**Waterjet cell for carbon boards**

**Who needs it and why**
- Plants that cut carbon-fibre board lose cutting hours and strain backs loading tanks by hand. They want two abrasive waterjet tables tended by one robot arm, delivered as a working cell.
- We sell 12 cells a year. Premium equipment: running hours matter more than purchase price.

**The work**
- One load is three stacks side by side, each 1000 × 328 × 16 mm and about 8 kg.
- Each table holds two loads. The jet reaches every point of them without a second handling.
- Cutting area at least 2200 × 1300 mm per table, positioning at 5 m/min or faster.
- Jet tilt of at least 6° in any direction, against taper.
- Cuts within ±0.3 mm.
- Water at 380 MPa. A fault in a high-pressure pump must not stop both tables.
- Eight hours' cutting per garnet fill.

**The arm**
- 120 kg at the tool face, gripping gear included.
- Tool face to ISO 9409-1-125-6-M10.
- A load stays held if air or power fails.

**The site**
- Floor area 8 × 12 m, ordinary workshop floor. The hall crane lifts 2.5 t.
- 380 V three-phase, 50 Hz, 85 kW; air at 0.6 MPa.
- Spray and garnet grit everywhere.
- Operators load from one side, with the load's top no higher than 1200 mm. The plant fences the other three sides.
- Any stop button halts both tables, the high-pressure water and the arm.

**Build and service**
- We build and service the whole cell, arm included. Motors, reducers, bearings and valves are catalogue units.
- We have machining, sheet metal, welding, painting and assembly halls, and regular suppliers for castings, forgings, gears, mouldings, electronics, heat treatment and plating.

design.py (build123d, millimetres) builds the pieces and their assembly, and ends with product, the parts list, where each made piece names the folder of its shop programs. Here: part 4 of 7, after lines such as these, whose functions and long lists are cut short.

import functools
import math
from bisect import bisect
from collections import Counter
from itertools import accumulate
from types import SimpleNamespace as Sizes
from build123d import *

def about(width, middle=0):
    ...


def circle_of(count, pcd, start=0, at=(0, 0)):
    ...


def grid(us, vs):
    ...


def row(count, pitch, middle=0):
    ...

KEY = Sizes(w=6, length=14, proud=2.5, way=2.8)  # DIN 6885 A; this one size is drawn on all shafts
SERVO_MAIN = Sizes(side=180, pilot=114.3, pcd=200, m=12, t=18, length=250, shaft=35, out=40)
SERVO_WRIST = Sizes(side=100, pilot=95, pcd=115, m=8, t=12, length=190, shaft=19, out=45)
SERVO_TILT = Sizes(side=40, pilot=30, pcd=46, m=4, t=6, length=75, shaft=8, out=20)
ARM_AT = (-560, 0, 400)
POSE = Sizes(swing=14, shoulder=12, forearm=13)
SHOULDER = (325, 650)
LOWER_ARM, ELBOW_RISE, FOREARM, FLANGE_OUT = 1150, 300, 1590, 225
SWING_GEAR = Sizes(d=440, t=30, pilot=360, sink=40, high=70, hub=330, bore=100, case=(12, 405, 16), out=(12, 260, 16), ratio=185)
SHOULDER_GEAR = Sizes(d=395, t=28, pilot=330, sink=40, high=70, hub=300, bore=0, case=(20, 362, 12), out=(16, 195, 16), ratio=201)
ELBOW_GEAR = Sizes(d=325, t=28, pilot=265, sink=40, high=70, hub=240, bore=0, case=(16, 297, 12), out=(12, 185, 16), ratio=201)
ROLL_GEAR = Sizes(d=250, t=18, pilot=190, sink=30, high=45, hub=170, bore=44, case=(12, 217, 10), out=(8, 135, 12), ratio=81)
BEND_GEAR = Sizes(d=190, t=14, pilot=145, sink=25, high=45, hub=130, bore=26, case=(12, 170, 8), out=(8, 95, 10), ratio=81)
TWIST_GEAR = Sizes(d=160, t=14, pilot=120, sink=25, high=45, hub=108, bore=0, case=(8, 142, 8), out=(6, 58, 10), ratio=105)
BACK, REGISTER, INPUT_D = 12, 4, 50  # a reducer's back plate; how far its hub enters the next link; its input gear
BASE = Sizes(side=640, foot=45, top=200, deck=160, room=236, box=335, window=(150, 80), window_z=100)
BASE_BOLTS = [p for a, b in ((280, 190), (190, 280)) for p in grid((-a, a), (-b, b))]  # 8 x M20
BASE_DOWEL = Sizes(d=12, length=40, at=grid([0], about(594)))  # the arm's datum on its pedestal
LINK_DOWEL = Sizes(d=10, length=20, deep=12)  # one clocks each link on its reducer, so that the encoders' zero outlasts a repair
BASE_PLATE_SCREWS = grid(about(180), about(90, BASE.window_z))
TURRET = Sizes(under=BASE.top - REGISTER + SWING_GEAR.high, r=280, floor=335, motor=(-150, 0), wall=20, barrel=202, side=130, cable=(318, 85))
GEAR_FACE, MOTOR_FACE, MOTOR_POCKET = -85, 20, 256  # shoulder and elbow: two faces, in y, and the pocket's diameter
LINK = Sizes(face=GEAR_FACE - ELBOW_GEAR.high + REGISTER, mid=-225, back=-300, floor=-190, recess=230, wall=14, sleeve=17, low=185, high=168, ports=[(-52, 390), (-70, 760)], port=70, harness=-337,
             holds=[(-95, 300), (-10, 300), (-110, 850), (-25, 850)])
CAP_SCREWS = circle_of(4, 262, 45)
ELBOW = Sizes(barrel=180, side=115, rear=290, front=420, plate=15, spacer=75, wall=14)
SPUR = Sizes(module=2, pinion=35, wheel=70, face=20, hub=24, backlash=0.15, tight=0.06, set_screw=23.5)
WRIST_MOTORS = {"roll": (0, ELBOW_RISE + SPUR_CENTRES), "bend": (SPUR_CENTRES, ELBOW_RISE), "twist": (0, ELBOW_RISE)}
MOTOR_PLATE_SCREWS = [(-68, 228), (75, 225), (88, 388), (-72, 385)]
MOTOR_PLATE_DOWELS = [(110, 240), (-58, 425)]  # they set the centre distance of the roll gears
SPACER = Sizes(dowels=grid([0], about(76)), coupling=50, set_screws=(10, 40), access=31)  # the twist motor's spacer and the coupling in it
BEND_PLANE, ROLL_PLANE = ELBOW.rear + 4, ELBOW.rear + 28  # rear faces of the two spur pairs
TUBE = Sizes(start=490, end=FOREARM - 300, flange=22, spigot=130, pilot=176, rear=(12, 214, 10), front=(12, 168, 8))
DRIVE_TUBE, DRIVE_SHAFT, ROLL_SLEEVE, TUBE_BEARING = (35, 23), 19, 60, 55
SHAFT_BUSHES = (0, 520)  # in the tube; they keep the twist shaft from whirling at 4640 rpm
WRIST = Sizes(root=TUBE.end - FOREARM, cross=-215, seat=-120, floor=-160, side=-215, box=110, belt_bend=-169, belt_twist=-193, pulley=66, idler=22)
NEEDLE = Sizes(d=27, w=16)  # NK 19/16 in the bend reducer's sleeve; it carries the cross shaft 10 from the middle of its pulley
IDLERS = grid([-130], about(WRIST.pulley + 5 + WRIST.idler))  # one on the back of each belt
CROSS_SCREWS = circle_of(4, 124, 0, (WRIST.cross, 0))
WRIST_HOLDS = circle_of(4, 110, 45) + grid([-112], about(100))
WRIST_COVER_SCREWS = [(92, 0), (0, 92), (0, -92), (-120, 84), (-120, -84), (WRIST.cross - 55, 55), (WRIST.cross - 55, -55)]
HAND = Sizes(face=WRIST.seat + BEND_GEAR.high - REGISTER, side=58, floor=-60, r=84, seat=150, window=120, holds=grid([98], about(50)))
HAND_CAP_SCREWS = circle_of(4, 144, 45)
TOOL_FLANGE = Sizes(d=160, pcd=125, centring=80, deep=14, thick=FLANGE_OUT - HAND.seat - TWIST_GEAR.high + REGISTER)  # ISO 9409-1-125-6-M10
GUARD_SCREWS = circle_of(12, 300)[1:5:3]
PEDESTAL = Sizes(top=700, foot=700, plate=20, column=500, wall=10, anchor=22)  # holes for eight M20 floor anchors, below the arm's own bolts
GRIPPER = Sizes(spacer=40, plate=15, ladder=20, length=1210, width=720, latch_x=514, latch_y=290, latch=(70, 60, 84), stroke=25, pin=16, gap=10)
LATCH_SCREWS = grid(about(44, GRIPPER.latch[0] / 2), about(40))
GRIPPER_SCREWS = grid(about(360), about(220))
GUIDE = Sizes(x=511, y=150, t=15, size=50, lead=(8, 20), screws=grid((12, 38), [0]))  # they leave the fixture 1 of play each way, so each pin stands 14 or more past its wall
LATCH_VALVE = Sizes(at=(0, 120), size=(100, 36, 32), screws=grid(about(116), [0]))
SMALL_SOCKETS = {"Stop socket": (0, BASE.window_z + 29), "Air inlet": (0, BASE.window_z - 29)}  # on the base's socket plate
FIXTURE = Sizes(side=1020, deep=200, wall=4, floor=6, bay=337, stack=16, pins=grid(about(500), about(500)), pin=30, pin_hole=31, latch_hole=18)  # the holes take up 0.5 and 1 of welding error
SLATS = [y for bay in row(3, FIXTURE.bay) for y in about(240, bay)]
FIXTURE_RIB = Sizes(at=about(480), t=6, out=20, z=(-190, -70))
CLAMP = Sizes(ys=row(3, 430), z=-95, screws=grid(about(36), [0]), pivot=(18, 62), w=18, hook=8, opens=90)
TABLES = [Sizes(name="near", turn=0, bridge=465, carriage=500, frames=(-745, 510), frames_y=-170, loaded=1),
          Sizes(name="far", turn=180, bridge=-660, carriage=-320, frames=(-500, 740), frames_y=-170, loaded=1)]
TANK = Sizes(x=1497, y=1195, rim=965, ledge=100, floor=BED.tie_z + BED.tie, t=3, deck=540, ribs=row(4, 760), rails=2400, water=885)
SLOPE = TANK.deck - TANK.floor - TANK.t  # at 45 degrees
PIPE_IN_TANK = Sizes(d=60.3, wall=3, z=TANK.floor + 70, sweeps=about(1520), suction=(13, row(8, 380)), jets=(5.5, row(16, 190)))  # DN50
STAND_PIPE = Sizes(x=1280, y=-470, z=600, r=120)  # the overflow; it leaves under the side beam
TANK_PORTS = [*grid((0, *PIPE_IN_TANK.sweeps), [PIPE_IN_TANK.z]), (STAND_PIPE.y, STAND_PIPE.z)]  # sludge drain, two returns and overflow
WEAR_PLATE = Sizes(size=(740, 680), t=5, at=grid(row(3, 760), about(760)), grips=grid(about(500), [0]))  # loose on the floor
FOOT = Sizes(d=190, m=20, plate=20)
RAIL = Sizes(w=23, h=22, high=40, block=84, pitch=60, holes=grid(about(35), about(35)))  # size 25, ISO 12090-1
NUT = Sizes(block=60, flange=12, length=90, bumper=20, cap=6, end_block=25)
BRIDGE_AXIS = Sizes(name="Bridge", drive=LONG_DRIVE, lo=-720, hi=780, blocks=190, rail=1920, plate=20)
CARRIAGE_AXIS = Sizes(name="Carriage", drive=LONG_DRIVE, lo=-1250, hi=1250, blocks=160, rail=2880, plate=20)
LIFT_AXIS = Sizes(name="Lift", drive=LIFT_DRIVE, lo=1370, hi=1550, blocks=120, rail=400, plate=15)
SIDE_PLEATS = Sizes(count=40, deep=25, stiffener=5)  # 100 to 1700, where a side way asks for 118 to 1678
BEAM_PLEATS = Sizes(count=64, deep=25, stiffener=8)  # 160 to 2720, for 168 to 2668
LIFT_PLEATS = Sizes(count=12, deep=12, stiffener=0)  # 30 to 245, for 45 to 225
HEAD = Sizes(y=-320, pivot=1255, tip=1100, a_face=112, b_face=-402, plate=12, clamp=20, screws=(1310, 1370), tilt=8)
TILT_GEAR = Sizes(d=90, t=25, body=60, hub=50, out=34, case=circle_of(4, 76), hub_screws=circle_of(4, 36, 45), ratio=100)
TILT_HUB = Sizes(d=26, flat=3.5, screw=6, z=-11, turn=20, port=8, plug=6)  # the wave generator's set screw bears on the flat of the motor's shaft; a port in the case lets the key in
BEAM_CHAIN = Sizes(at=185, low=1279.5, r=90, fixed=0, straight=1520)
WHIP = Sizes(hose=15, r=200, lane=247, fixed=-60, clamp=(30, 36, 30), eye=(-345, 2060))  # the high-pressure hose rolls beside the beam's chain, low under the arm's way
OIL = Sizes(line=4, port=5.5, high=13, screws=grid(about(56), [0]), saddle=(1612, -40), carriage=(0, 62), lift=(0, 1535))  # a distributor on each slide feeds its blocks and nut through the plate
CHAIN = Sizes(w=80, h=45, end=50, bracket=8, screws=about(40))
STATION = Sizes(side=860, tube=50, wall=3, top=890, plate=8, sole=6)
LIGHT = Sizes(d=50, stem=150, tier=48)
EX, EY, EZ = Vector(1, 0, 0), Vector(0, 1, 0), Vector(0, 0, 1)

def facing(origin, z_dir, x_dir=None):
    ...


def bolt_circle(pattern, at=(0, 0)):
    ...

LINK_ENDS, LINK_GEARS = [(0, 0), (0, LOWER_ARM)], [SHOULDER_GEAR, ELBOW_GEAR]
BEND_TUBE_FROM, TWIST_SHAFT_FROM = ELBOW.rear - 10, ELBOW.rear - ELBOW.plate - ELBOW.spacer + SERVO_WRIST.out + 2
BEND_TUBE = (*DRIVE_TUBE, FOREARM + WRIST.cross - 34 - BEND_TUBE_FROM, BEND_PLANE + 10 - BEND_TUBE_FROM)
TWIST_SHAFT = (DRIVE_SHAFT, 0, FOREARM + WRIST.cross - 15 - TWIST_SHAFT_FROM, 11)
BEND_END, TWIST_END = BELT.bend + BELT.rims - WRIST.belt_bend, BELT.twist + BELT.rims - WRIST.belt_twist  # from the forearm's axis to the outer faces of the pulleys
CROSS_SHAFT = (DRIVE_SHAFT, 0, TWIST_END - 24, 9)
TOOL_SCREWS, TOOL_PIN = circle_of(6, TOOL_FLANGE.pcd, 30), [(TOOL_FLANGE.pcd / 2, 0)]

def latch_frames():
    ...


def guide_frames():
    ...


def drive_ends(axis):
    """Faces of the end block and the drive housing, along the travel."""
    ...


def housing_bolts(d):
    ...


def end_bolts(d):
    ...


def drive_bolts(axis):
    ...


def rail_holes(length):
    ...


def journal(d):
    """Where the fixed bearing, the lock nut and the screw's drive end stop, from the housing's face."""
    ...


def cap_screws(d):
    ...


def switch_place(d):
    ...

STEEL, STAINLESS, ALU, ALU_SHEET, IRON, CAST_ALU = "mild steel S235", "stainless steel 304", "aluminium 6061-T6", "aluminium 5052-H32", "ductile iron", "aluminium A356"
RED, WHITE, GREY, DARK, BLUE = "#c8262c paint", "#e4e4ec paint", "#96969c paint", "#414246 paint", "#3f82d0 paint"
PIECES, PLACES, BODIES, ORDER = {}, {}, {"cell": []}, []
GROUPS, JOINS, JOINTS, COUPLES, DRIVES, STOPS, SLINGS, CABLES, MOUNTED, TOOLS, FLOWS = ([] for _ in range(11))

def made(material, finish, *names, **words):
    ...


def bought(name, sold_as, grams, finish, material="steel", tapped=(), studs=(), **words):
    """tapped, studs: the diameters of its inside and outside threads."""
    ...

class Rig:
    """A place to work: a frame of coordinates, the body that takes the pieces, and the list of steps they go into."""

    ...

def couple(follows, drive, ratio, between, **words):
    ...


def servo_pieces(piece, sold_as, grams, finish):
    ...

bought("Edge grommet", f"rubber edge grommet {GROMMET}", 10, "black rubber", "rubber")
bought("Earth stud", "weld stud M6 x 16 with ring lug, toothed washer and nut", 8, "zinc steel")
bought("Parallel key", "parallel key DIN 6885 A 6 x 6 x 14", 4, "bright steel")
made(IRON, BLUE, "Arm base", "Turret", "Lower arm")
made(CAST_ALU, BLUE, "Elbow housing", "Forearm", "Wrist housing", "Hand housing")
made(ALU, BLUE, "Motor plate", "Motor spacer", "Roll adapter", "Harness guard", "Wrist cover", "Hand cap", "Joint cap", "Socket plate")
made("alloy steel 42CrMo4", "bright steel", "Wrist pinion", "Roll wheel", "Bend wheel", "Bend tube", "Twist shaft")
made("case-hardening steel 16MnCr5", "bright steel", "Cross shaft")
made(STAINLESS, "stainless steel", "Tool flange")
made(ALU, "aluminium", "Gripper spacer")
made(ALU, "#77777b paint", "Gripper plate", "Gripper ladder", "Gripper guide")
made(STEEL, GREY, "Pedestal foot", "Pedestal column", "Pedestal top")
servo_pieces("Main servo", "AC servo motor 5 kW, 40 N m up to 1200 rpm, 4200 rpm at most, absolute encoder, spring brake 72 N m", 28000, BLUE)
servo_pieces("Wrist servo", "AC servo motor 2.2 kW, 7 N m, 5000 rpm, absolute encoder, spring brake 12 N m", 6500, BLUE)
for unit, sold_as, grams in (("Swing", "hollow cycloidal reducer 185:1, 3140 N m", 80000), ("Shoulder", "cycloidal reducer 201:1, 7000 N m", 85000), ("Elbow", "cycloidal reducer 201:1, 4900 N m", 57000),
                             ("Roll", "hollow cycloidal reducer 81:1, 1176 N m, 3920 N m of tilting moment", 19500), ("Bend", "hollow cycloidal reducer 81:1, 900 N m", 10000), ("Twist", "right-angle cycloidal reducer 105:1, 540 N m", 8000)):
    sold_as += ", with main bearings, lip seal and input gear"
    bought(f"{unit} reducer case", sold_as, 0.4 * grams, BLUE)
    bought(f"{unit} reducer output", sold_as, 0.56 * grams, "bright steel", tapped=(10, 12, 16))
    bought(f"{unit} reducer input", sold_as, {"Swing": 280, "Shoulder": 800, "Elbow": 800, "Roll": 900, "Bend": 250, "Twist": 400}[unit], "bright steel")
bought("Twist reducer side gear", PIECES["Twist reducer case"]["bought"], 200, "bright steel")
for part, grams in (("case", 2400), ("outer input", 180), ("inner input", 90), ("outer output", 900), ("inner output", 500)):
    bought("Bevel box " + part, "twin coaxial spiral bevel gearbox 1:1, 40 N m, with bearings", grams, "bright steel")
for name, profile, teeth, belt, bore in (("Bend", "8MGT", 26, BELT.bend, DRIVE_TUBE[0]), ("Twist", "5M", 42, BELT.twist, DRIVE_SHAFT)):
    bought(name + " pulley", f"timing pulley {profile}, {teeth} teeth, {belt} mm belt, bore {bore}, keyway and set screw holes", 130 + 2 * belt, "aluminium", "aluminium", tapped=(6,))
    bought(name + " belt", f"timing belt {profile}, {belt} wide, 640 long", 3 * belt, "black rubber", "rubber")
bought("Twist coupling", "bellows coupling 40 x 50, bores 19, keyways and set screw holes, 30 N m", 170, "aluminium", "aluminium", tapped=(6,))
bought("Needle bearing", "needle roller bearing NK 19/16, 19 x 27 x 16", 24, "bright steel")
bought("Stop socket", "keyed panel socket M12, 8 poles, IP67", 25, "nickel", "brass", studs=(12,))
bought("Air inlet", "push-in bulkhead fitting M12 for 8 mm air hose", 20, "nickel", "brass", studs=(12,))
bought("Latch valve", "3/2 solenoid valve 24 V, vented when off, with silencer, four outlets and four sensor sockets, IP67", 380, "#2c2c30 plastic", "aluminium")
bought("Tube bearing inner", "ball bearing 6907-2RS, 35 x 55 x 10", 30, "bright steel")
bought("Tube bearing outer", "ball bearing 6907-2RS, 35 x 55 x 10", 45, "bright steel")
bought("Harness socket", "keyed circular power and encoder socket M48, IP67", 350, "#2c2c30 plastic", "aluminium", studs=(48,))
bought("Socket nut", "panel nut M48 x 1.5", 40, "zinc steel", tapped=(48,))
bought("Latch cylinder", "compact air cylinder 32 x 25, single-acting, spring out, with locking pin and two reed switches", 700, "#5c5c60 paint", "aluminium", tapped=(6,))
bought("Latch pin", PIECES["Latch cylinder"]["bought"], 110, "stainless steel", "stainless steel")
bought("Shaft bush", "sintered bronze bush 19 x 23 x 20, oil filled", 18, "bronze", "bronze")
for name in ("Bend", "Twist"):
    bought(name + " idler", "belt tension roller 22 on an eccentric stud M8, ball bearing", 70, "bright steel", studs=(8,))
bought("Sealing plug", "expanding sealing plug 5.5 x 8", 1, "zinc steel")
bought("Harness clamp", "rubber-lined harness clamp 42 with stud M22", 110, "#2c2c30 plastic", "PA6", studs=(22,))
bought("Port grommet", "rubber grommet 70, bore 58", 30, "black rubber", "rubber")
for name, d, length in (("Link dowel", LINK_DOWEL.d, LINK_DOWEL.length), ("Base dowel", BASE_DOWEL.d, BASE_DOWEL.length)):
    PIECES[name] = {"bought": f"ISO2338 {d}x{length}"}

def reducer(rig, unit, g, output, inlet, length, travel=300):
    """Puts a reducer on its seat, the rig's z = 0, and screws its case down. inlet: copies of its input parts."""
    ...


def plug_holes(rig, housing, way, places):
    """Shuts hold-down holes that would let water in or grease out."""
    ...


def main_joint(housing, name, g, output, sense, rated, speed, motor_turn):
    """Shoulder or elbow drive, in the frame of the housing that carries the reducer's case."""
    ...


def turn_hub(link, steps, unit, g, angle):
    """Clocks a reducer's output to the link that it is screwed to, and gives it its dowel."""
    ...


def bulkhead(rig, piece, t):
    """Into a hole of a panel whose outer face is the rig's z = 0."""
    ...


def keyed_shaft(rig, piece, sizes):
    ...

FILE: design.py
def build_arm(cell):
    # Reducers, motors, motor plate and covers are set on liquid gasket, and all screws with thread lock; neither is drawn
    ground = cell.at(Pos(*ARM_AT[:2], 0))
    foot = ground.put("Pedestal foot")
    column = ground.put("Pedestal column", Pos(0, 0, PEDESTAL.plate), weld=foot)
    seat_plate = ground.put("Pedestal top", Pos(0, 0, ARM_AT[2] - PEDESTAL.plate), weld=column)
    for at in BASE_DOWEL.at:
        ground.put("Base dowel", Pos(*at, ARM_AT[2] - BASE_DOWEL.length / 2), travel=60, press=seat_plate)
    MOUNTED.append(foot)

    # Swing: the reducer's case turns with the turret, its output stands on the base
    base = cell.at(Pos(*ARM_AT) * Rot(0, 0, 180))
    turret = base.joint("swing", "hinge", EZ, (-180 - POSE.swing, 180 - POSE.swing), (0, 0, TURRET.under)).at(Rot(0, 0, POSE.swing))
    group = turret.aside()
    group.put("Turret")
    motor = group.at(facing((*TURRET.motor, TURRET.floor), -EZ, -EY))
    rotor = turret.joint("swing rotor", "hinge", EZ, at=(*TURRET.motor, TURRET.floor))
    gear = motor.of(rotor.body).copy("Swing reducer input")
    hub = reducer(group.at(facing((0, 0, TURRET.under), -EZ)), "Swing", SWING_GEAR, base, [gear], 60)
    turn_hub(base, group.steps, "Swing", SWING_GEAR, POSE.swing)
    by = motor.servo("Main servo", SERVO_MAIN, rotor, 35, 700)
    JOINS.append([gear, by[1], "press"])  # keyed and screwed, as at the shoulder
    couple(rotor.body, "swing", -SWING_GEAR.ratio, (gear, hub), unit=True)
    DRIVES.append({"joint": "swing", "by": by, "rated": 3140, "peak": 7800, "speed": 125, "brake": True})
    under = Rig(base.frame, base.body, group.steps)
    under.put("Arm base", way=-EZ)
    under.screws(16, 60, "-Z", BASE.deck, bolt_circle(SWING_GEAR.out))
    base.fit(group, "base and turret")
    base.screws(20, 65, "+Z", BASE.foot, BASE_BOLTS, singly=True)
    plate = base.aside()
    plate.put("Socket plate")
    for y in about(76):
        plate.put("Harness socket", facing((-BASE.box - 4, y, BASE.window_z), -EX), -EX, 80)
        plate.put("Socket nut", facing((-BASE.box, y, BASE.window_z), -EX), EX, 80)
    for piece, at in SMALL_SOCKETS.items():
        bulkhead(plate.at(facing((-BASE.box - 4, *at), -EX)), piece, 4)
    base.fit(plate, "socket plate", -EX, 100)
    base.screws(6, 12, "-X", -BASE.box - 4, BASE_PLATE_SCREWS, button=True)

    # Shoulder
    shoulder = turret.at(Pos(SHOULDER[0], 0, SHOULDER[1]))
    lower = shoulder.joint("shoulder", "hinge", EY, (-60 - POSE.shoulder, 76 - POSE.shoulder), (0, GEAR_FACE, 0)).at(Rot(0, POSE.shoulder, 0))
    main_joint(shoulder, "shoulder", SHOULDER_GEAR, lower, -1, 6800, 115, 180)
    turn_hub(lower, lower.steps, "Shoulder", SHOULDER_GEAR, -POSE.shoulder)
    link = lower.put("Lower arm", way=-EY, travel=150)
    lower.screws(16, 60, "-Y", LINK.floor, bolt_circle(SHOULDER_GEAR.out), travel=200)
    for x, z in LINK.ports:
        lower.put("Port grommet", facing((x, LINK.back, z), -EY), -EY, 40, press=link)

    # Elbow, with the three wrist motors
    raised = POSE.shoulder + POSE.forearm
    top = lower.at(Pos(0, 0, LOWER_ARM))
    elbow = top.joint("elbow", "hinge", -EY, (-86 - raised, 90 - raised), (0, GEAR_FACE, 0)).at(Rot(0, -raised, 0))
    upper = elbow.aside()
    housing = upper.put("Elbow housing")
    for at in MOTOR_PLATE_DOWELS:
        upper.put("Link dowel", facing((ELBOW.rear - LINK_DOWEL.length / 2, *at), EX), -EX, 40, press=housing)
    main_joint(upper, "elbow", ELBOW_GEAR, lower, -1, 4900, 125, 90)
    turn_hub(lower, upper.steps, "Elbow", ELBOW_GEAR, -raised)
    line = upper.at(Pos(0, 0, ELBOW_RISE))
    along = lambda x, y=0, z=0: facing((x, y, z), EX)
    forearm = line.joint("roll", "hinge", EX, (-360, 360), (ELBOW.front, 0, 0))
    roll_input = line.joint("roll input", "hinge", EX, at=(ELBOW.front, 0, 0))
    sleeve = roll_input.copy("Roll reducer input", along(ELBOW.front))
    hub = reducer(line.at(along(ELBOW.front)), "Roll", ROLL_GEAR, forearm, [sleeve], 35)
    turn_hub(forearm, upper.steps, "Roll", ROLL_GEAR, 0)
    couple("roll input", "roll", -ROLL_GEAR.ratio, (sleeve, hub), unit=True)
    wheels = {"roll": roll_input.put("Roll wheel", along(ROLL_PLANE), -EX, 150, press=sleeve)}
    forearm.put("Roll adapter", along(ELBOW.front + ROLL_GEAR.high - REGISTER), EX)
    forearm.screws(12, 50, "+X", TUBE.start - 5, bolt_circle(ROLL_GEAR.out))
    forearm.put("Forearm", way=EX)
    forearm.screws(10, 45, "+X", TUBE.start + TUBE.flange, bolt_circle(TUBE.rear))

    rear, face = upper.aside(), ELBOW.rear - ELBOW.plate
    plate = rear.put("Motor plate")
    axis = rear.at(Pos(0, 0, ELBOW_RISE))
    for at in SPACER.dowels:
        axis.put("Link dowel", along(face - LINK_DOWEL.length / 2, *at), -EX, 40, press=plate)
    bend_shaft = axis.joint("bend shaft", "hinge", EX, at=(ELBOW.rear, 0, 0))
    rings = [axis.copy("Tube bearing outer", along(BEND_TUBE_FROM)), bend_shaft.copy("Tube bearing inner", along(BEND_TUBE_FROM))]
    axis.step(rings, EX, 50)
    pinions, rotors = {}, {}
    for name, turn, clock in (("roll", 0, -90), ("bend", -90, 90)):
        motor = rear.at(along(face, *WRIST_MOTORS[name]) * Rot(0, 0, turn))
        rotor = motor.joint(name + " rotor", "hinge", EZ)
        rotors[name] = motor.servo("Wrist servo", SERVO_WRIST, rotor, 25, turn=clock)
        place = Pos(0, 0, BEND_PLANE - face) if name == "bend" else Pos(0, 0, ROLL_PLANE + SPUR.face - face) * Rot(180, 0, 0)
        pinions[name] = rotor.put("Wrist pinion", Rot(0, 0, clock) * place, EZ, 80)
        rotor.at(Rot(0, 0, clock) * place).put("Set screw", facing((0, SERVO_WRIST.shaft / 2 + 10, SPUR.set_screw), EY), EY, 20)
    tube = bend_shaft.at(along(BEND_TUBE_FROM))
    group = tube.aside()
    shaft, tube_keys = keyed_shaft(group, "Bend tube", BEND_TUBE)
    for key in tube_keys:
        key(group)
    for z in SHAFT_BUSHES[::-1]:
        group.put("Shaft bush", Pos(0, 0, z), -EZ, z + 30, glue=shaft)
    wheels["bend"] = group.put("Bend wheel", Pos(0, 0, BEND_PLANE - BEND_TUBE_FROM), -EZ, 80, press=shaft)
    tube.fit(group, "bend tube", EZ, 120)
    JOINS.extend([[rings[0], plate, "glue"], [rings[1], shaft, "press"]])  # the tube's seat is k5, drawn at its nominal size
    upper.fit(rear, "wrist motors", -EX, 1200)
    upper.screws(10, 35, "-X", face, MOTOR_PLATE_SCREWS)
    motor = line.at(along(face - ELBOW.spacer))
    twist_shaft = motor.joint("twist shaft", "hinge", EZ)
    inner = twist_shaft.at(Pos(0, 0, TWIST_SHAFT_FROM - face + ELBOW.spacer))
    group = inner.aside()
    twist, twist_keys = keyed_shaft(group, "Twist shaft", TWIST_SHAFT)
    twist_keys[0](group)
    grub = lambda z: facing((-DRIVE_SHAFT / 2 - 10, 0, z), -EX)
    group.put("Twist coupling", Pos(0, 0, -26), -EZ, 80)
    group.put("Set screw", grub(SPACER.set_screws[1] - 26), -EX, 20)
    inner.fit(group, "twist shaft", -EZ, 1250)
    twist_keys[1](inner)
    motor.put("Motor spacer", way=-EZ)
    rotors["twist"] = motor.servo("Wrist servo", SERVO_WRIST, twist_shaft, 100)
    twist_shaft.put("Set screw", grub(SPACER.access), -EX, 60)
    motor.screws(8, 16, "-X", -SERVO_WRIST.side / 2, [(0, SPACER.access)])
    upper.put("Harness guard", way=EY)
    upper.screws(8, 25, "+Y", ELBOW.side + 10, GUARD_SCREWS)

    # Wrist: bevel box, two belts, bend reducer, hand, twist reducer
    centre = forearm.at(Pos(FOREARM, 0, 0))
    wrist = centre.aside()
    plug_holes(wrist, wrist.put("Wrist housing"), EY, [(x, WRIST.floor + 20, z) for x, z in WRIST_HOLDS[4:]])
    box, across = wrist.at(Pos(WRIST.cross, 0, 0)), lambda x, y: facing((x, y, 0), -EY)
    bend_cross, twist_cross = (box.joint(name, "hinge", EY, at=(0, WRIST.floor, 0)) for name in ("bend cross shaft", "twist cross shaft"))
    back = facing((0, 0, 0), -EX, EY)
    bevels = [box.of("bend shaft").copy("Bevel box outer input", back), bend_cross.copy("Bevel box outer output", across(0, 0)),
              box.of("twist shaft").copy("Bevel box inner input", back), twist_cross.copy("Bevel box inner output", across(0, 0))]
    box.step([box.copy("Bevel box case"), *bevels], -EY)
    wrist.screws(6, 25, "-Y", WRIST.floor - 8, CROSS_SCREWS)
    JOINS.extend([[bevels[0], shaft, "press"], [bevels[2], twist, "press"]])  # keyed slip fits, so that the wrist comes off as one unit
    down = 90 + POSE.forearm
    hand = wrist.joint("bend", "hinge", EY, (-130 - down, 130 - down), (0, WRIST.seat, 0)).at(Rot(0, down, 0))
    bend_input, twist_input = (wrist.joint(name, "hinge", EY, at=(0, WRIST.seat, 0)) for name in ("bend input", "twist input"))
    sleeve = bend_input.copy("Bend reducer input", facing((0, WRIST.seat, 0), EY))
    hub = reducer(wrist.at(facing((0, WRIST.seat, 0), EY)), "Bend", BEND_GEAR, hand, [sleeve], 25)
    turn_hub(hand, wrist.steps, "Bend", BEND_GEAR, down)
    group = hand.aside()
    housing = group.put("Hand housing")
    for side in (1, -1):
        plug_holes(group, housing, EY * side, [(x, side * 54, z) for x, z in HAND.holds])
    hand.fit(group, "hand housing", EY, 200)
    hand.screws(10, 35, "+Y", HAND.floor, bolt_circle(BEND_GEAR.out))
    flange = hand.joint("twist", "hinge", EX, (-360, 360), (HAND.seat, 0, 0)).at(along(0) * Rot(0, 0, POSE.swing + 90))
    twist_pinion = hand.joint("twist pinion", "hinge", EX, at=(HAND.seat, 0, 0))
    gears = [twist_pinion.copy("Twist reducer input", along(0)), twist_input.copy("Twist reducer side gear", across(0, 0))]
    output = reducer(hand.at(along(HAND.seat)), "Twist", TWIST_GEAR, flange, gears, 25)
    turn_hub(flange, wrist.steps, "Twist", TWIST_GEAR, POSE.swing + 90)
    hand.put("Hand cap", facing((0, HAND.side, 0), EY), EY, 100)
    hand.screws(6, 12, "+Y", HAND.side + 3, HAND_CAP_SCREWS, button=True)
    through = twist_input.at(across(0, -24))
    group = through.aside()
    cross, cross_keys = keyed_shaft(group, "Cross shaft", CROSS_SHAFT)
    cross_keys[0](group)
    through.fit(group, "cross shaft", EZ, 250)
    bend_input.put("Needle bearing", across(0, NEEDLE.w - BEND_END), -EY, 60, press=sleeve)  # its seat is N6, drawn at its nominal size
    cross_keys[1](through)
    JOINS.append([cross, gears[1], "glue"])
    for rig, bore, y, end, name in (((bend_cross, bend_input), DRIVE_TUBE[0], WRIST.belt_bend, BEND_END, "Bend"), ((twist_cross, twist_input), DRIVE_SHAFT, WRIST.belt_twist, TWIST_END, "Twist")):
        pulleys = []
        for shaft_rig, way, tip in zip(rig, (EX, -EX), (bore / 2 + KEY.proud, bore / 2)):
            pulleys.append(shaft_rig.put(name + " pulley", across(0, y), -EY, 100))
            shaft_rig.put("Set screw", facing(way * (tip + 10) + EY * (9 - end), way), way, 30)
        belt = wrist.copy(name + " belt", across(0, y))
        wrist.steps.append({"put": [belt], "in_place": "wound"})  # an endless belt: it slips on together with its two pulleys
        COUPLES.append({"follows": rig[0].body, "drive": rig[1].body, "between": pulleys, "belt": belt})
    for name, (x, z) in zip(("Bend", "Twist"), IDLERS):
        wrist.put(name + " idler", facing((x, WRIST.floor, z), -EY), -EY, 80)
    wrist.put("Wrist cover", way=-EY, travel=100)
    wrist.screws(5, 12, "-Y", WRIST.side - 4, WRIST_COVER_SCREWS, button=True)
    flange.put("Tool flange", Pos(0, 0, FLANGE_OUT - TOOL_FLANGE.thick), travel=100)
    flange.screws(10, 35, "+Z", FLANGE_OUT - TOOL_FLANGE.deep, bolt_circle(TWIST_GEAR.out))
    centre.fit(wrist, "wrist", EX)
    forearm.screws(8, 35, "-X", TUBE.end - TUBE.flange, bolt_circle(TUBE.front), singly=True)
    couple("bend input", "bend", -BEND_GEAR.ratio, (sleeve, hub), unit=True)
    couple("bend shaft", bend_cross.body, -1, bevels[:2], unit=True)
    couple("twist pinion", "twist", -TWIST_GEAR.ratio, (gears[0], output), unit=True)
    couple("twist input", "twist pinion", 1, gears[::-1], unit=True)
    couple("twist shaft", twist_cross.body, -1, bevels[2:], unit=True)
    for name, drive in (("roll", "roll input"), ("bend", "bend shaft")):
        couple(name + " rotor", drive, -SPUR.wheel / SPUR.pinion, (pinions[name], wheels[name]))
    DRIVES.extend([{"joint": "roll", "by": rotors["roll"], "rated": 960, "peak": 2400, "speed": 182, "brake": True},
                   {"joint": "bend", "by": rotors["bend"], "rated": 900, "peak": 2100, "speed": 175, "brake": True, "with": "roll"},
                   {"joint": "twist", "by": rotors["twist"], "rated": 540, "peak": 950, "speed": 265, "brake": True, "with": "bend"}])
    elbow.fit(upper, "upper arm", EY)
    top.screws(16, 60, "-Y", LINK.floor, bolt_circle(ELBOW_GEAR.out), travel=200)
    for _, z in LINK_ENDS:
        end = lower.at(Pos(0, 0, z))
        cap = end.aside().at(facing((0, LINK.back, 0), -EY))
        cap.put("Joint cap")
        panel_fitting(cap.at(Pos(0, 0, 3)), "Harness clamp", 3)
        end.fit(cap, "joint cap", -EY, 60)
        end.screws(6, 12, "-Y", LINK.back - 3, CAP_SCREWS, button=True)

    # Gripper, with a loaded fixture on its four latch pins
    tool = Rig(flange.frame * Pos(0, 0, FLANGE_OUT), flange.body)
    TOOLS.append({"on": "Tool flange-1", "at": tool.point(0, 0, 0), "payload_kg": 120})  # the gripper and the loaded fixture, about 100 kg, are part of it
    tool.put("Link dowel", Pos(*TOOL_PIN[0], -10), travel=60, press="Tool flange-1")
    tool.put("Gripper spacer")
    group, ladder_z = tool.aside(), GRIPPER.spacer + GRIPPER.plate
    group.put("Gripper ladder", Pos(0, 0, ladder_z))
    group.put("Gripper plate", Pos(0, 0, GRIPPER.spacer), -EZ)
    group.screws(10, 35, "-Z", GRIPPER.spacer, GRIPPER_SCREWS)
    valve = group.at(facing((*LATCH_VALVE.at, GRIPPER.spacer), -EZ, -EX))
    valve.put("Latch valve", travel=60)
    valve.screws(5, 16, "+Z", 4, LATCH_VALVE.screws, button=True)
    for place in guide_frames():
        guide = group.at(Pos(0, 0, ladder_z + GRIPPER.ladder) * place)
        guide.put("Gripper guide", travel=60)
        guide.screws(6, 30, "-Z", -GRIPPER.ladder, GUIDE.screws)
    tool.fit(group, "gripper")
    tool.screws(10, 70, "+Z", ladder_z, TOOL_SCREWS)
    pins = []
    for k, place in enumerate(latch_frames(), 1):
        latch = tool.at(Pos(0, 0, ladder_z + GRIPPER.ladder) * place)
        by = [latch.copy("Latch cylinder"), latch.joint(f"latch {k}", "slide", EX, (0, GRIPPER.stroke), (0, 0, GRIPPER.latch[2] / 2)).copy("Latch pin")]
        pins.append((latch, by))
        DRIVES.append({"joint": f"latch {k}", "by": by, "rated": 360, "peak": 480, "speed": 200})
    carried = tool.at(Pos(0, 0, ladder_z + GRIPPER.ladder + GRIPPER.gap) * Rot(180, 0, 0))
    build_fixture(carried, carried=True)
    for latch, by in pins:
        latch.step(by, EX, 150)
        latch.screws(6, 30, "-Z", -GRIPPER.ladder, LATCH_SCREWS)
    return base, turret, lower, elbow


made(ALU_SHEET, "#75737a paint", "Fixture floor", "Fixture end", "Fixture web", "Fixture rib")
made(STAINLESS, "stainless steel", "Fixture slat")
bought("Board stack", "stack of carbon fibre boards 1000 x 328 x 16", 8100, "#1c1c1e plastic", "carbon fibre", prop=True)
bought("Toggle clamp", "hold-down toggle clamp 2 kN, locks past centre", 220, "zinc steel")
bought("Clamp hook", PIECES["Toggle clamp"]["bought"], 40, "zinc steel")
for name, finish in (("Clamp handle", "#c8262c plastic"), ("Middle clamp handle", "#77777b plastic")):
    bought(name, PIECES["Toggle clamp"]["bought"], 60, finish, "PVC")

def build_fixture(rig, carried=False):
    group = rig.aside()
    floor = group.put("Fixture floor")
    for y in about(FIXTURE.bay):
        group.put("Fixture web", Pos(0, y, 0), weld=floor)
    sides = [group.put("Fixture web", Pos(0, y, 0), weld=floor) for y in about(FIXTURE.side - FIXTURE.wall)]
    ends = [group.put("Fixture end", Rot(0, 0, turn), weld=[floor, *sides]) for turn in (0, 180)]
    for turn, wall in zip((0, 180, -90, 90), ends + sides):
        for y in FIXTURE_RIB.at:
            group.at(Rot(0, 0, turn)).put("Fixture rib", Pos(FIXTURE.side / 2, y, 0), EX, 40, weld=wall)
    slats = [group.put("Fixture slat", Pos(0, y, 0), rests=ends) for y in SLATS]
    for k, y in enumerate(row(3, FIXTURE.bay)):
        group.put("Board stack", Pos(0, y, 0), rests=slats[2 * k:2 * k + 2])
    for turn, y in grid((0, 180), CLAMP.ys):
        clamp = hook = group.at(Rot(0, 0, turn) * Pos(FIXTURE.side / 2, y, CLAMP.z))
        if not carried:
            hook = clamp.joint(f"clamp {1 + len(PLACES.get('Clamp hook', ()))}", "hinge", EY, (0, CLAMP.opens), (CLAMP.pivot[0], 0, CLAMP.pivot[1]))
        parts = [clamp.copy("Toggle clamp"), hook.copy("Clamp hook"), clamp.copy("Clamp handle" if y else "Middle clamp handle")]
        if not carried:
            JOINTS[-1]["holds_by"] = parts[:2]
        clamp.step(parts, EZ, 150)
        clamp.screws(5, 12, "+X", 4, CLAMP.screws, button=True)
    rig.fit(group, "fixture", -EZ if carried else EZ, 300)
    return floor


made(STEEL, WHITE, "Bed leg", "Foot plate", "Left side beam", "Right side beam", "Side tie", "Cross tie", "Tank bearer", "Bridge beam", "Bridge post", "Post foot", "Beam tray", "Camera arm")
made(STEEL, WHITE, "Long rail pad", "Drive pad")
made(STEEL, DARK, "Lift rail pad", "Side tray", "Lift foot", "Carriage plate", "Carriage yoke", "Carriage riser", "Carriage upright", "Carriage gusset", "Hood cap")
made(STEEL, RED, "Corner wrap", "Corner outer cheek", "Corner inner cheek", "Saddle", "Housing cheek", "Housing wide cheek", "Left housing wrap", "Right housing wrap", "Housing box", "Chain box",
     "Carriage cheek", "Carriage wrap", "Hood", "Whip bracket")
made(STAINLESS, "stainless steel", "Tank trough", "Tank wall", "Suction pipe", "Sweep pipe", "Stand pipe", "Tank rail", "Frame sole", "Frame rail", "Frame cross rail", "Frame leg", "Nest plate", "Nest pin")
made(STAINLESS, "#d4d4de paint", "Tank skirt")
made(STAINLESS, "#4e4e52 paint", "Tank slope", "Tank rib", "Wear plate", "Tank ledge")
made(ALU, "aluminium", "Long nut block", "Lift nut block", "Long drive housing", "Lift drive housing", "Long end block", "Lift end block", "Long bearing cap", "Lift bearing cap",
     "Lift plate", "Tilt bracket", "Tilt yoke", "Nozzle clamp", "Camera column", "Camera duct")
servo_pieces("Table servo", "AC servo motor 750 W, 2.4 N m, 3000 rpm, absolute encoder", 2600, "#2a2a2e paint")
servo_pieces("Lift servo", "AC servo motor 400 W, 1.3 N m, 3000 rpm, absolute encoder, brake 1.3 N m", 1500, "#2a2a2e paint")
servo_pieces("Tilt servo", "AC servo motor 100 W, 0.32 N m, 3000 rpm, absolute encoder", 450, "#2a2a2e paint")
for part, grams in (("case", 1100), ("output", 380), ("wave generator", 110)):
    bought("Tilt reducer " + part, "sealed strain wave reducer 17, 100:1, 24 N m, with output bearing", grams, "#38383c paint" if part == "case" else "bright steel", tapped=(4, 5, 6))
bought("Port plug", f"rubber blanking plug {TILT_HUB.port} x {TILT_HUB.plug}, NBR", 0.4, "black rubber", "rubber NBR")
bought("Rail block", "profile rail and carriage 25, 26.5 kN", 510, "ground steel", tapped=(6,))
for axis in (BRIDGE_AXIS, CARRIAGE_AXIS, LIFT_AXIS):
    d = axis.drive
    bought(axis.name + " rail", PIECES["Rail block"]["bought"], 3.3 * axis.rail, "ground steel")
    bought(axis.name + " ball screw", f"ball screw and nut {d.d} x {d.lead}", 0.0061 * d.d ** 2 * (axis.hi - axis.lo + 220), "bright steel")
    ends = [[drive_ends(axis)[1] + x, 0, 0] for x in journal(d)[:2]]
    PIECES[axis.name + " ball screw"]["threads"] = [{"male": True, "d": d.journal, "pitch": 1.5, "from": ends[0], "to": ends[1]}]
    bought(d.name + " ball nut", f"ball screw and nut {d.d} x {d.lead}", 0.37 * d.nut ** 2, "grey steel")
    for part, grams in (("inner", 0.0011), ("outer", 0.0016)):
        bought(f"{d.name} fixed bearing {part}", f"angular contact bearing pair {d.journal} x {d.bearing}, back to back", 2 * grams * d.bearing ** 2 * d.race, "bright steel")
        bought(f"{d.name} end bearing {part}", f"ball bearing {d.journal} x {d.bearing} x {d.race}, sealed", grams * d.bearing ** 2 * d.race, "bright steel")
    bought(d.name + " lock nut", f"precision lock nut M{d.journal}", 2 * d.journal, "blackened steel", tapped=(d.journal,))
    bought(d.name + " coupling", f"jaw coupling {d.coupling} x 44, bores {d.end} and {d.servo.shaft}", 0.07 * d.coupling ** 2, "aluminium", "aluminium", tapped=(6,))
    bought(d.name + " bumper", f"polyurethane stop ring for a screw of {d.d}", 1.5 * d.d, "black rubber", "rubber")
for name, pleats in [("Lift", LIFT_PLEATS), *((f"{table.name.title()} {end}", SIDE_PLEATS if end in ("front", "back") else BEAM_PLEATS) for table in TABLES for end in ("front", "back", "left", "right"))]:
    bought(name + " bellows", f"way cover of coated fabric, {pleats.count} pleats {pleats.deep} deep, adhesive frames", 1.6 * pleats.count * pleats.deep, "#3c3c40 fabric", "fabric")
bought("Hose clamp", "pipe clamp DIN 3015, 15, on a weld plate", 70, "#2c2c30 plastic")
bought("Oil distributor", "oil metering distributor, five outlets for 4 mm line", 110, "brass", "brass")
for table in TABLES:
    for name in ("side chain", "beam chain"):
        bought(f"{table.name.title()} {name}", "cable drag chain 45 x 80 with end clip", 2400, "#222224 plastic", "PA6", tapped=(6,))
bought("Chain clip", "cable drag chain 45 x 80 with end clip", 250, "#222224 paint", tapped=(6,))
bought("Limit switch", "inductive limit switch M12, 8 mm on all metals, 24 V, PNP, opening", 30, "nickel", studs=(12,))
bought("Switch nut", "thin hexagon nut M12, 17 across", 4, "nickel", tapped=(12,))
bought("Levelling foot", "machine levelling foot M20, base 190, 3 t", 5500, "#124a4e paint", "cast iron", studs=(FOOT.m,))
bought("Foot nut", "thin hexagon nut M20", 23, "zinc steel", tapped=(FOOT.m,))
bought("Drain valve", "stainless drain socket with ball valve DN40, weld-in", 1500, "stainless steel", "stainless steel 304")
bought("Lubricator", "electric oil lubricator 2 L, 24 V", 2900, "#ececf0 plastic", "PC")
bought("Light stem", "three-tier tower light 24 V", 280, "#f0f0f0 plastic", "PC", studs=(16,))
for colour, shade in (("Green", "#1fb89a"), ("Amber", "#f2c21c"), ("Red", "#e04a48")):
    bought(colour + " tier", PIECES["Light stem"]["bought"], 60, shade + " plastic", "PC")
bought("Light nut", "panel nut M16", 18, "zinc steel", tapped=(16,))
bought("Camera", "locating camera 24 V with ring light, IP67", 1400, "#55555a paint", "aluminium", tapped=(6,))
bought("Ring light", PIECES["Camera"]["bought"], 450, "#3c78b8 paint", "aluminium")
bought("Garnet pot", "garnet metering pot with 24 V feeder", 1500, "#8c8c90 plastic", "PC")
bought("Water valve", "high-pressure on-off valve 420 MPa, air opened, normally closed, with 24 V pilot valve", 1700, "stainless steel", "stainless steel", tapped=(16,))
bought("Nozzle tube", "high-pressure nozzle tube 420 MPa, both ends threaded", 230, "stainless steel", "stainless steel", studs=(16,))
bought("Mixing chamber", "abrasive cutting head body with garnet inlet", 270, "stainless steel", "stainless steel", tapped=(16,), studs=(20,))
bought("Orifice", "sapphire orifice 0.33 in its mount", 4, "ruby glass")
bought("Mixing tube", "carbide mixing tube 7 x 1.02 x 76", 40, "grey steel", "tungsten carbide")
bought("Nozzle nut", "nozzle nut with collet and splash guard", 150, "#e0a020 plastic", "stainless steel", tapped=(20,))
PIECES["Set screw"] = {"bought": "ISO4026 M6x10"}
ALONG_X, ALONG_Y = facing((0, 0, 0), EX), facing((0, 0, 0), EY, EZ)
UPRIGHT = Rot(90, 0, 0)  # a plate's x stays, its y rises, its thickness runs toward -y
WHIP_LOW = BEAM_CHAIN.low + (WHIP.clamp[2] - CHAIN.h) / 2


def stand_on_feet(rig, places):
    for x, y, under in places:
        rig.put("Foot nut", Pos(x, y, under), -EZ, 60)
        MOUNTED.append(rig.put("Levelling foot", Pos(x, y, 0), -EZ, 200))


def tower_light(rig):
    rig.step([rig.copy("Light stem"), *(rig.copy(colour + " tier", Pos(0, 0, LIGHT.stem + k * LIGHT.tier)) for k, colour in enumerate(("Green", "Amber", "Red")))], EZ, 60)


def build_station(rig, floor, leg, on):
    """A fixed frame that takes a fixture; floor: where its legs stand, on: for each sole, the pieces it is welded to."""
    group, t, reach = rig.aside(), STATION.tube, (STATION.side - STATION.tube) / 2
    z = STATION.top - STATION.plate - t / 2
    rails = [group.put("Frame rail", Pos(-STATION.side / 2, y, z) * ALONG_X) for y in (-reach,)]
    ties = [group.put("Frame cross rail", Pos(x, t / 2 - reach, z) * ALONG_Y, weld=rails[0]) for x in about(2 * reach)]
    rails.append(group.put("Frame rail", Pos(-STATION.side / 2, reach, z) * ALONG_X, weld=ties))
    plate = group.put("Nest plate", Pos(0, 0, STATION.top - STATION.plate), weld=rails)
    for x, y in FIXTURE.pins:
        group.put("Nest pin", Pos(x, y, STATION.top), weld=plate)
    for x, below in zip(about(2 * reach), on):
        legs = [group.put(leg, Pos(x, y, floor + STATION.sole), -EZ, weld=rail) for y, rail in zip(about(2 * reach), rails)]
        sole = group.put("Frame sole", Pos(x, 0, floor), -EZ, weld=legs)
        JOINS.extend([sole, rail, "weld"] for rail in below)
    rig.fit(group, "fixed frame")
    return plate


def build_rail(bed, slide, axis, at, y, travel=600):
    middle, z = (axis.lo + axis.hi) / 2, axis.drive.gap - RAIL.high
    blocks = [bed.of(slide.body).copy("Rail block", Pos(at + x, y, z)) for x in about(axis.blocks)]
    bed.step([bed.copy(axis.name + " rail", Pos(middle, y, z)), *blocks], EZ, travel)
    places = [middle + x for x, _ in rail_holes(axis.rail)]
    covered = [x for x in places if any(abs(x - at - u) < RAIL.block / 2 + 8 for u in about(axis.blocks))]
    bed.screws(6, 25, "+Z", z + RAIL.h - 9, [(x, y) for x in places if x not in covered])
    for x in covered:  # the blocks are pushed along the rail
        bed.screws(6, 25, "+Z", z + RAIL.h - 9, [(x, y)])
        bed.steps[-1]["aside"] = {name: bed.way(EX * (x - at)) for name in blocks}


def build_screw_drive(bed, slide, axis, at, name):
    """Housing, bearings, ball screw, nut block, coupling and motor; the slide's plate comes later."""
    d, (low, high) = axis.drive, drive_ends(axis)
    line = bed.aside().at(Pos(0, 0, d.axis))
    spindle, moving = line.joint(name, "hinge", EX, at=(high, 0, 0)), line.of(slide.body).at(Pos(at, 0, 0))
    along = lambda x: facing((x, 0, 0), EX)
    screw, nut = spindle.copy(axis.name + " ball screw"), moving.copy(d.name + " ball nut")
    line.step([screw, nut])
    block_name = moving.put(d.name + " nut block", way=EX, travel=high - at + 200)
    moving.screws(d.m, 25, "-X", -NUT.block / 2 - NUT.flange, circle_of(4, d.pcd, 45))
    head = line.aside()
    housing = head.put(d.name + " drive housing", Pos(high, 0, 0))
    rings = [head.copy(d.name + " fixed bearing outer", along(high)), spindle.copy(d.name + " fixed bearing inner", along(high))]
    head.step(rings, -EX, 60)
    cap = head.put(d.name + " bearing cap", along(high - NUT.cap), -EX, 40)
    head.screws(5, 16, "-X", high - NUT.cap, cap_screws(d), button=True)
    bumpers = [head.put(d.name + " bumper", along(high - NUT.cap - NUT.bumper), -EX, 40, glue=cap)]
    line.fit(head, "drive housing", EX, 250)
    spindle.put(d.name + " lock nut", along(high + journal(d)[0]), EX, 150)
    hub = high + journal(d)[2] + 2 - 22
    spindle.put(d.name + " coupling", along(hub), EX, 150)
    by = line.at(facing((high + d.length, 0, 0), -EX, -EY)).servo(d.motor, d.servo, spindle, d.motor_screw)
    spindle.step([spindle.copy("Set screw", Pos(hub + x, 0, r / 2 + 10)) for x, r in ((8, d.end), (33, d.servo.shaft))], EZ, 80)
    tail = line.aside()
    end = tail.put(d.name + " end block", Pos(low, 0, 0))
    loose = [tail.copy(d.name + " end bearing outer", along(low - d.race)), spindle.copy(d.name + " end bearing inner", along(low - d.race))]
    tail.step(loose, -EX, 60)
    bumpers.insert(0, tail.put(d.name + " bumper", along(low), EX, 40, glue=end))
    tail.put("Limit switch", facing((low, *switch_place(d)), EX), -EX, 80)
    for x, way in ((low, EX), (low - NUT.end_block, -EX)):
        tail.put("Switch nut", facing((x, *switch_place(d)), way), way, 40)
    line.fit(tail, "end block", -EX, 100)
    # Bearing seats are drawn at their nominal sizes; the end bearing's outer ring floats in its bore as the screw warms
    JOINS.extend([[loose[0], end, "press"], [loose[1], screw, "press"], [rings[1], screw, "press"], [rings[0], housing, "press"]])
    bed.fit(line, "screw drive", EZ, 600)
    bed.screws(d.bolt, d.bolt_length, "+Z", d.h - d.sunk, drive_bolts(axis))
    couple(name, slide.body, -360 / d.lead, (screw, nut), unit=True)
    if not any(stop["joint"] == slide.body for stop in STOPS):
        STOPS.extend({"joint": slide.body, "at": end_at - at, "between": [nut, bumper]} for end_at, bumper in zip((axis.lo, axis.hi), bumpers))
    return by


def build_tilt(rig, name, axis, place):
    """A sealed strain wave drive on the outer face of a plate; gives the rig of what it turns."""
    moved = rig.joint(name, "hinge", axis, about(2 * HEAD.tilt))
    seat_rig = rig.at(place)
    rotor = seat_rig.joint(name + " rotor", "hinge", EZ)
    hub = rotor.at(Rot(0, 0, TILT_HUB.turn))
    parts = [seat_rig.copy("Tilt reducer case"), seat_rig.of(name).copy("Tilt reducer output"), hub.copy("Tilt reducer wave generator")]
    seat_rig.step(parts, -EZ, 80)
    seat_rig.screws(5, 35, "-Z", -TILT_GEAR.t, TILT_GEAR.case)
    by = seat_rig.at(Pos(0, 0, -TILT_GEAR.t)).servo("Tilt servo", SERVO_TILT, rotor, 16, 80, TILT_HUB.turn)
    hub.put("Set screw", facing((TILT_HUB.flat + 10, 0, TILT_HUB.z), EX), EX, TILT_GEAR.d / 2)  # with thread lock
    hub.of(rig.body).put("Port plug", facing((TILT_GEAR.d / 2 - TILT_HUB.plug, 0, TILT_HUB.z), EX), EX, 15, press=parts[0])
    couple(rotor.body, name, -TILT_GEAR.ratio, parts[:0:-1], unit=True)
    DRIVES.append({"joint": name, "by": by, "rated": 22, "peak": 54, "speed": 90})
    return moved


def hang(rig, piece, place, other, way=EZ, **joins):
    """A folding cover or cable chain between this rig's body and another."""
    name = rig.put(piece, place, way, **joins)
    SLINGS.append([name, rig.body, other.body])
    return name


def drive_pads(way, axis, beam):
    low, high = drive_ends(axis)
    for x in (low + end_bolts(axis.drive)[0][0] - housing_bolts(axis.drive)[-1][0], high):
        way.put("Drive pad", Pos(x, 0, 0), travel=60, weld=beam)


def oil_distributor(plate, at):
    """plate: the rig on the face of a slide."""
    body = plate.at(Pos(*at, 0))
    body.put("Oil distributor", travel=40)
    body.screws(5, 12, "+Z", 4, OIL.screws, button=True)


def build_tank(tank, table):
    """Gives its trough and the plates of its two frames."""
    trough, floor, p = tank.put("Tank trough"), TANK.floor + TANK.t, PIPE_IN_TANK
    halves = [tank.at(Rot(0, 0, turn)) for turn in (0, 180)]
    for half in halves:
        half.put("Tank slope", Pos(0, TANK.y - TANK.ledge - SLOPE, floor) * Rot(45, 0, 0), EZ - EY, weld=trough)
    ribs = [tank.put("Tank rib", Pos(x - 2, 0, 0) * ALONG_X, weld=trough) for x in TANK.ribs]
    pipes = [tank.put("Suction pipe", Pos(0, 0, p.z), EX, 2 * TANK.x), *(half.put("Sweep pipe", Pos(0, p.sweeps[0], p.z), EX, 2 * TANK.x) for half in halves)]
    for half in halves:
        wall = half.put("Tank wall", way=EX, weld=[trough, *pipes])
        half.put("Tank ledge", way=EX, weld=wall)
        for port in TANK_PORTS:
            half.put("Drain valve", facing((TANK.x + TANK.t, *port), EX), EX, weld=wall)
    half.put("Stand pipe", Pos(0, STAND_PIPE.y, 0), -EX, 40, weld=wall)
    for at in WEAR_PLATE.at:
        tank.put("Wear plate", Pos(*at, floor), travel=700, rests=trough)
    rails = [tank.put("Tank rail", Pos(-TANK.rails / 2, y, TANK.deck - STATION.tube / 2) * ALONG_X, weld=ribs) for y in about(STATION.side - STATION.tube, table.frames_y)]
    return trough, [build_station(tank.at(Pos(x, table.frames_y, 0)), TANK.deck, "Frame leg", (rails, rails)) for x in table.frames]
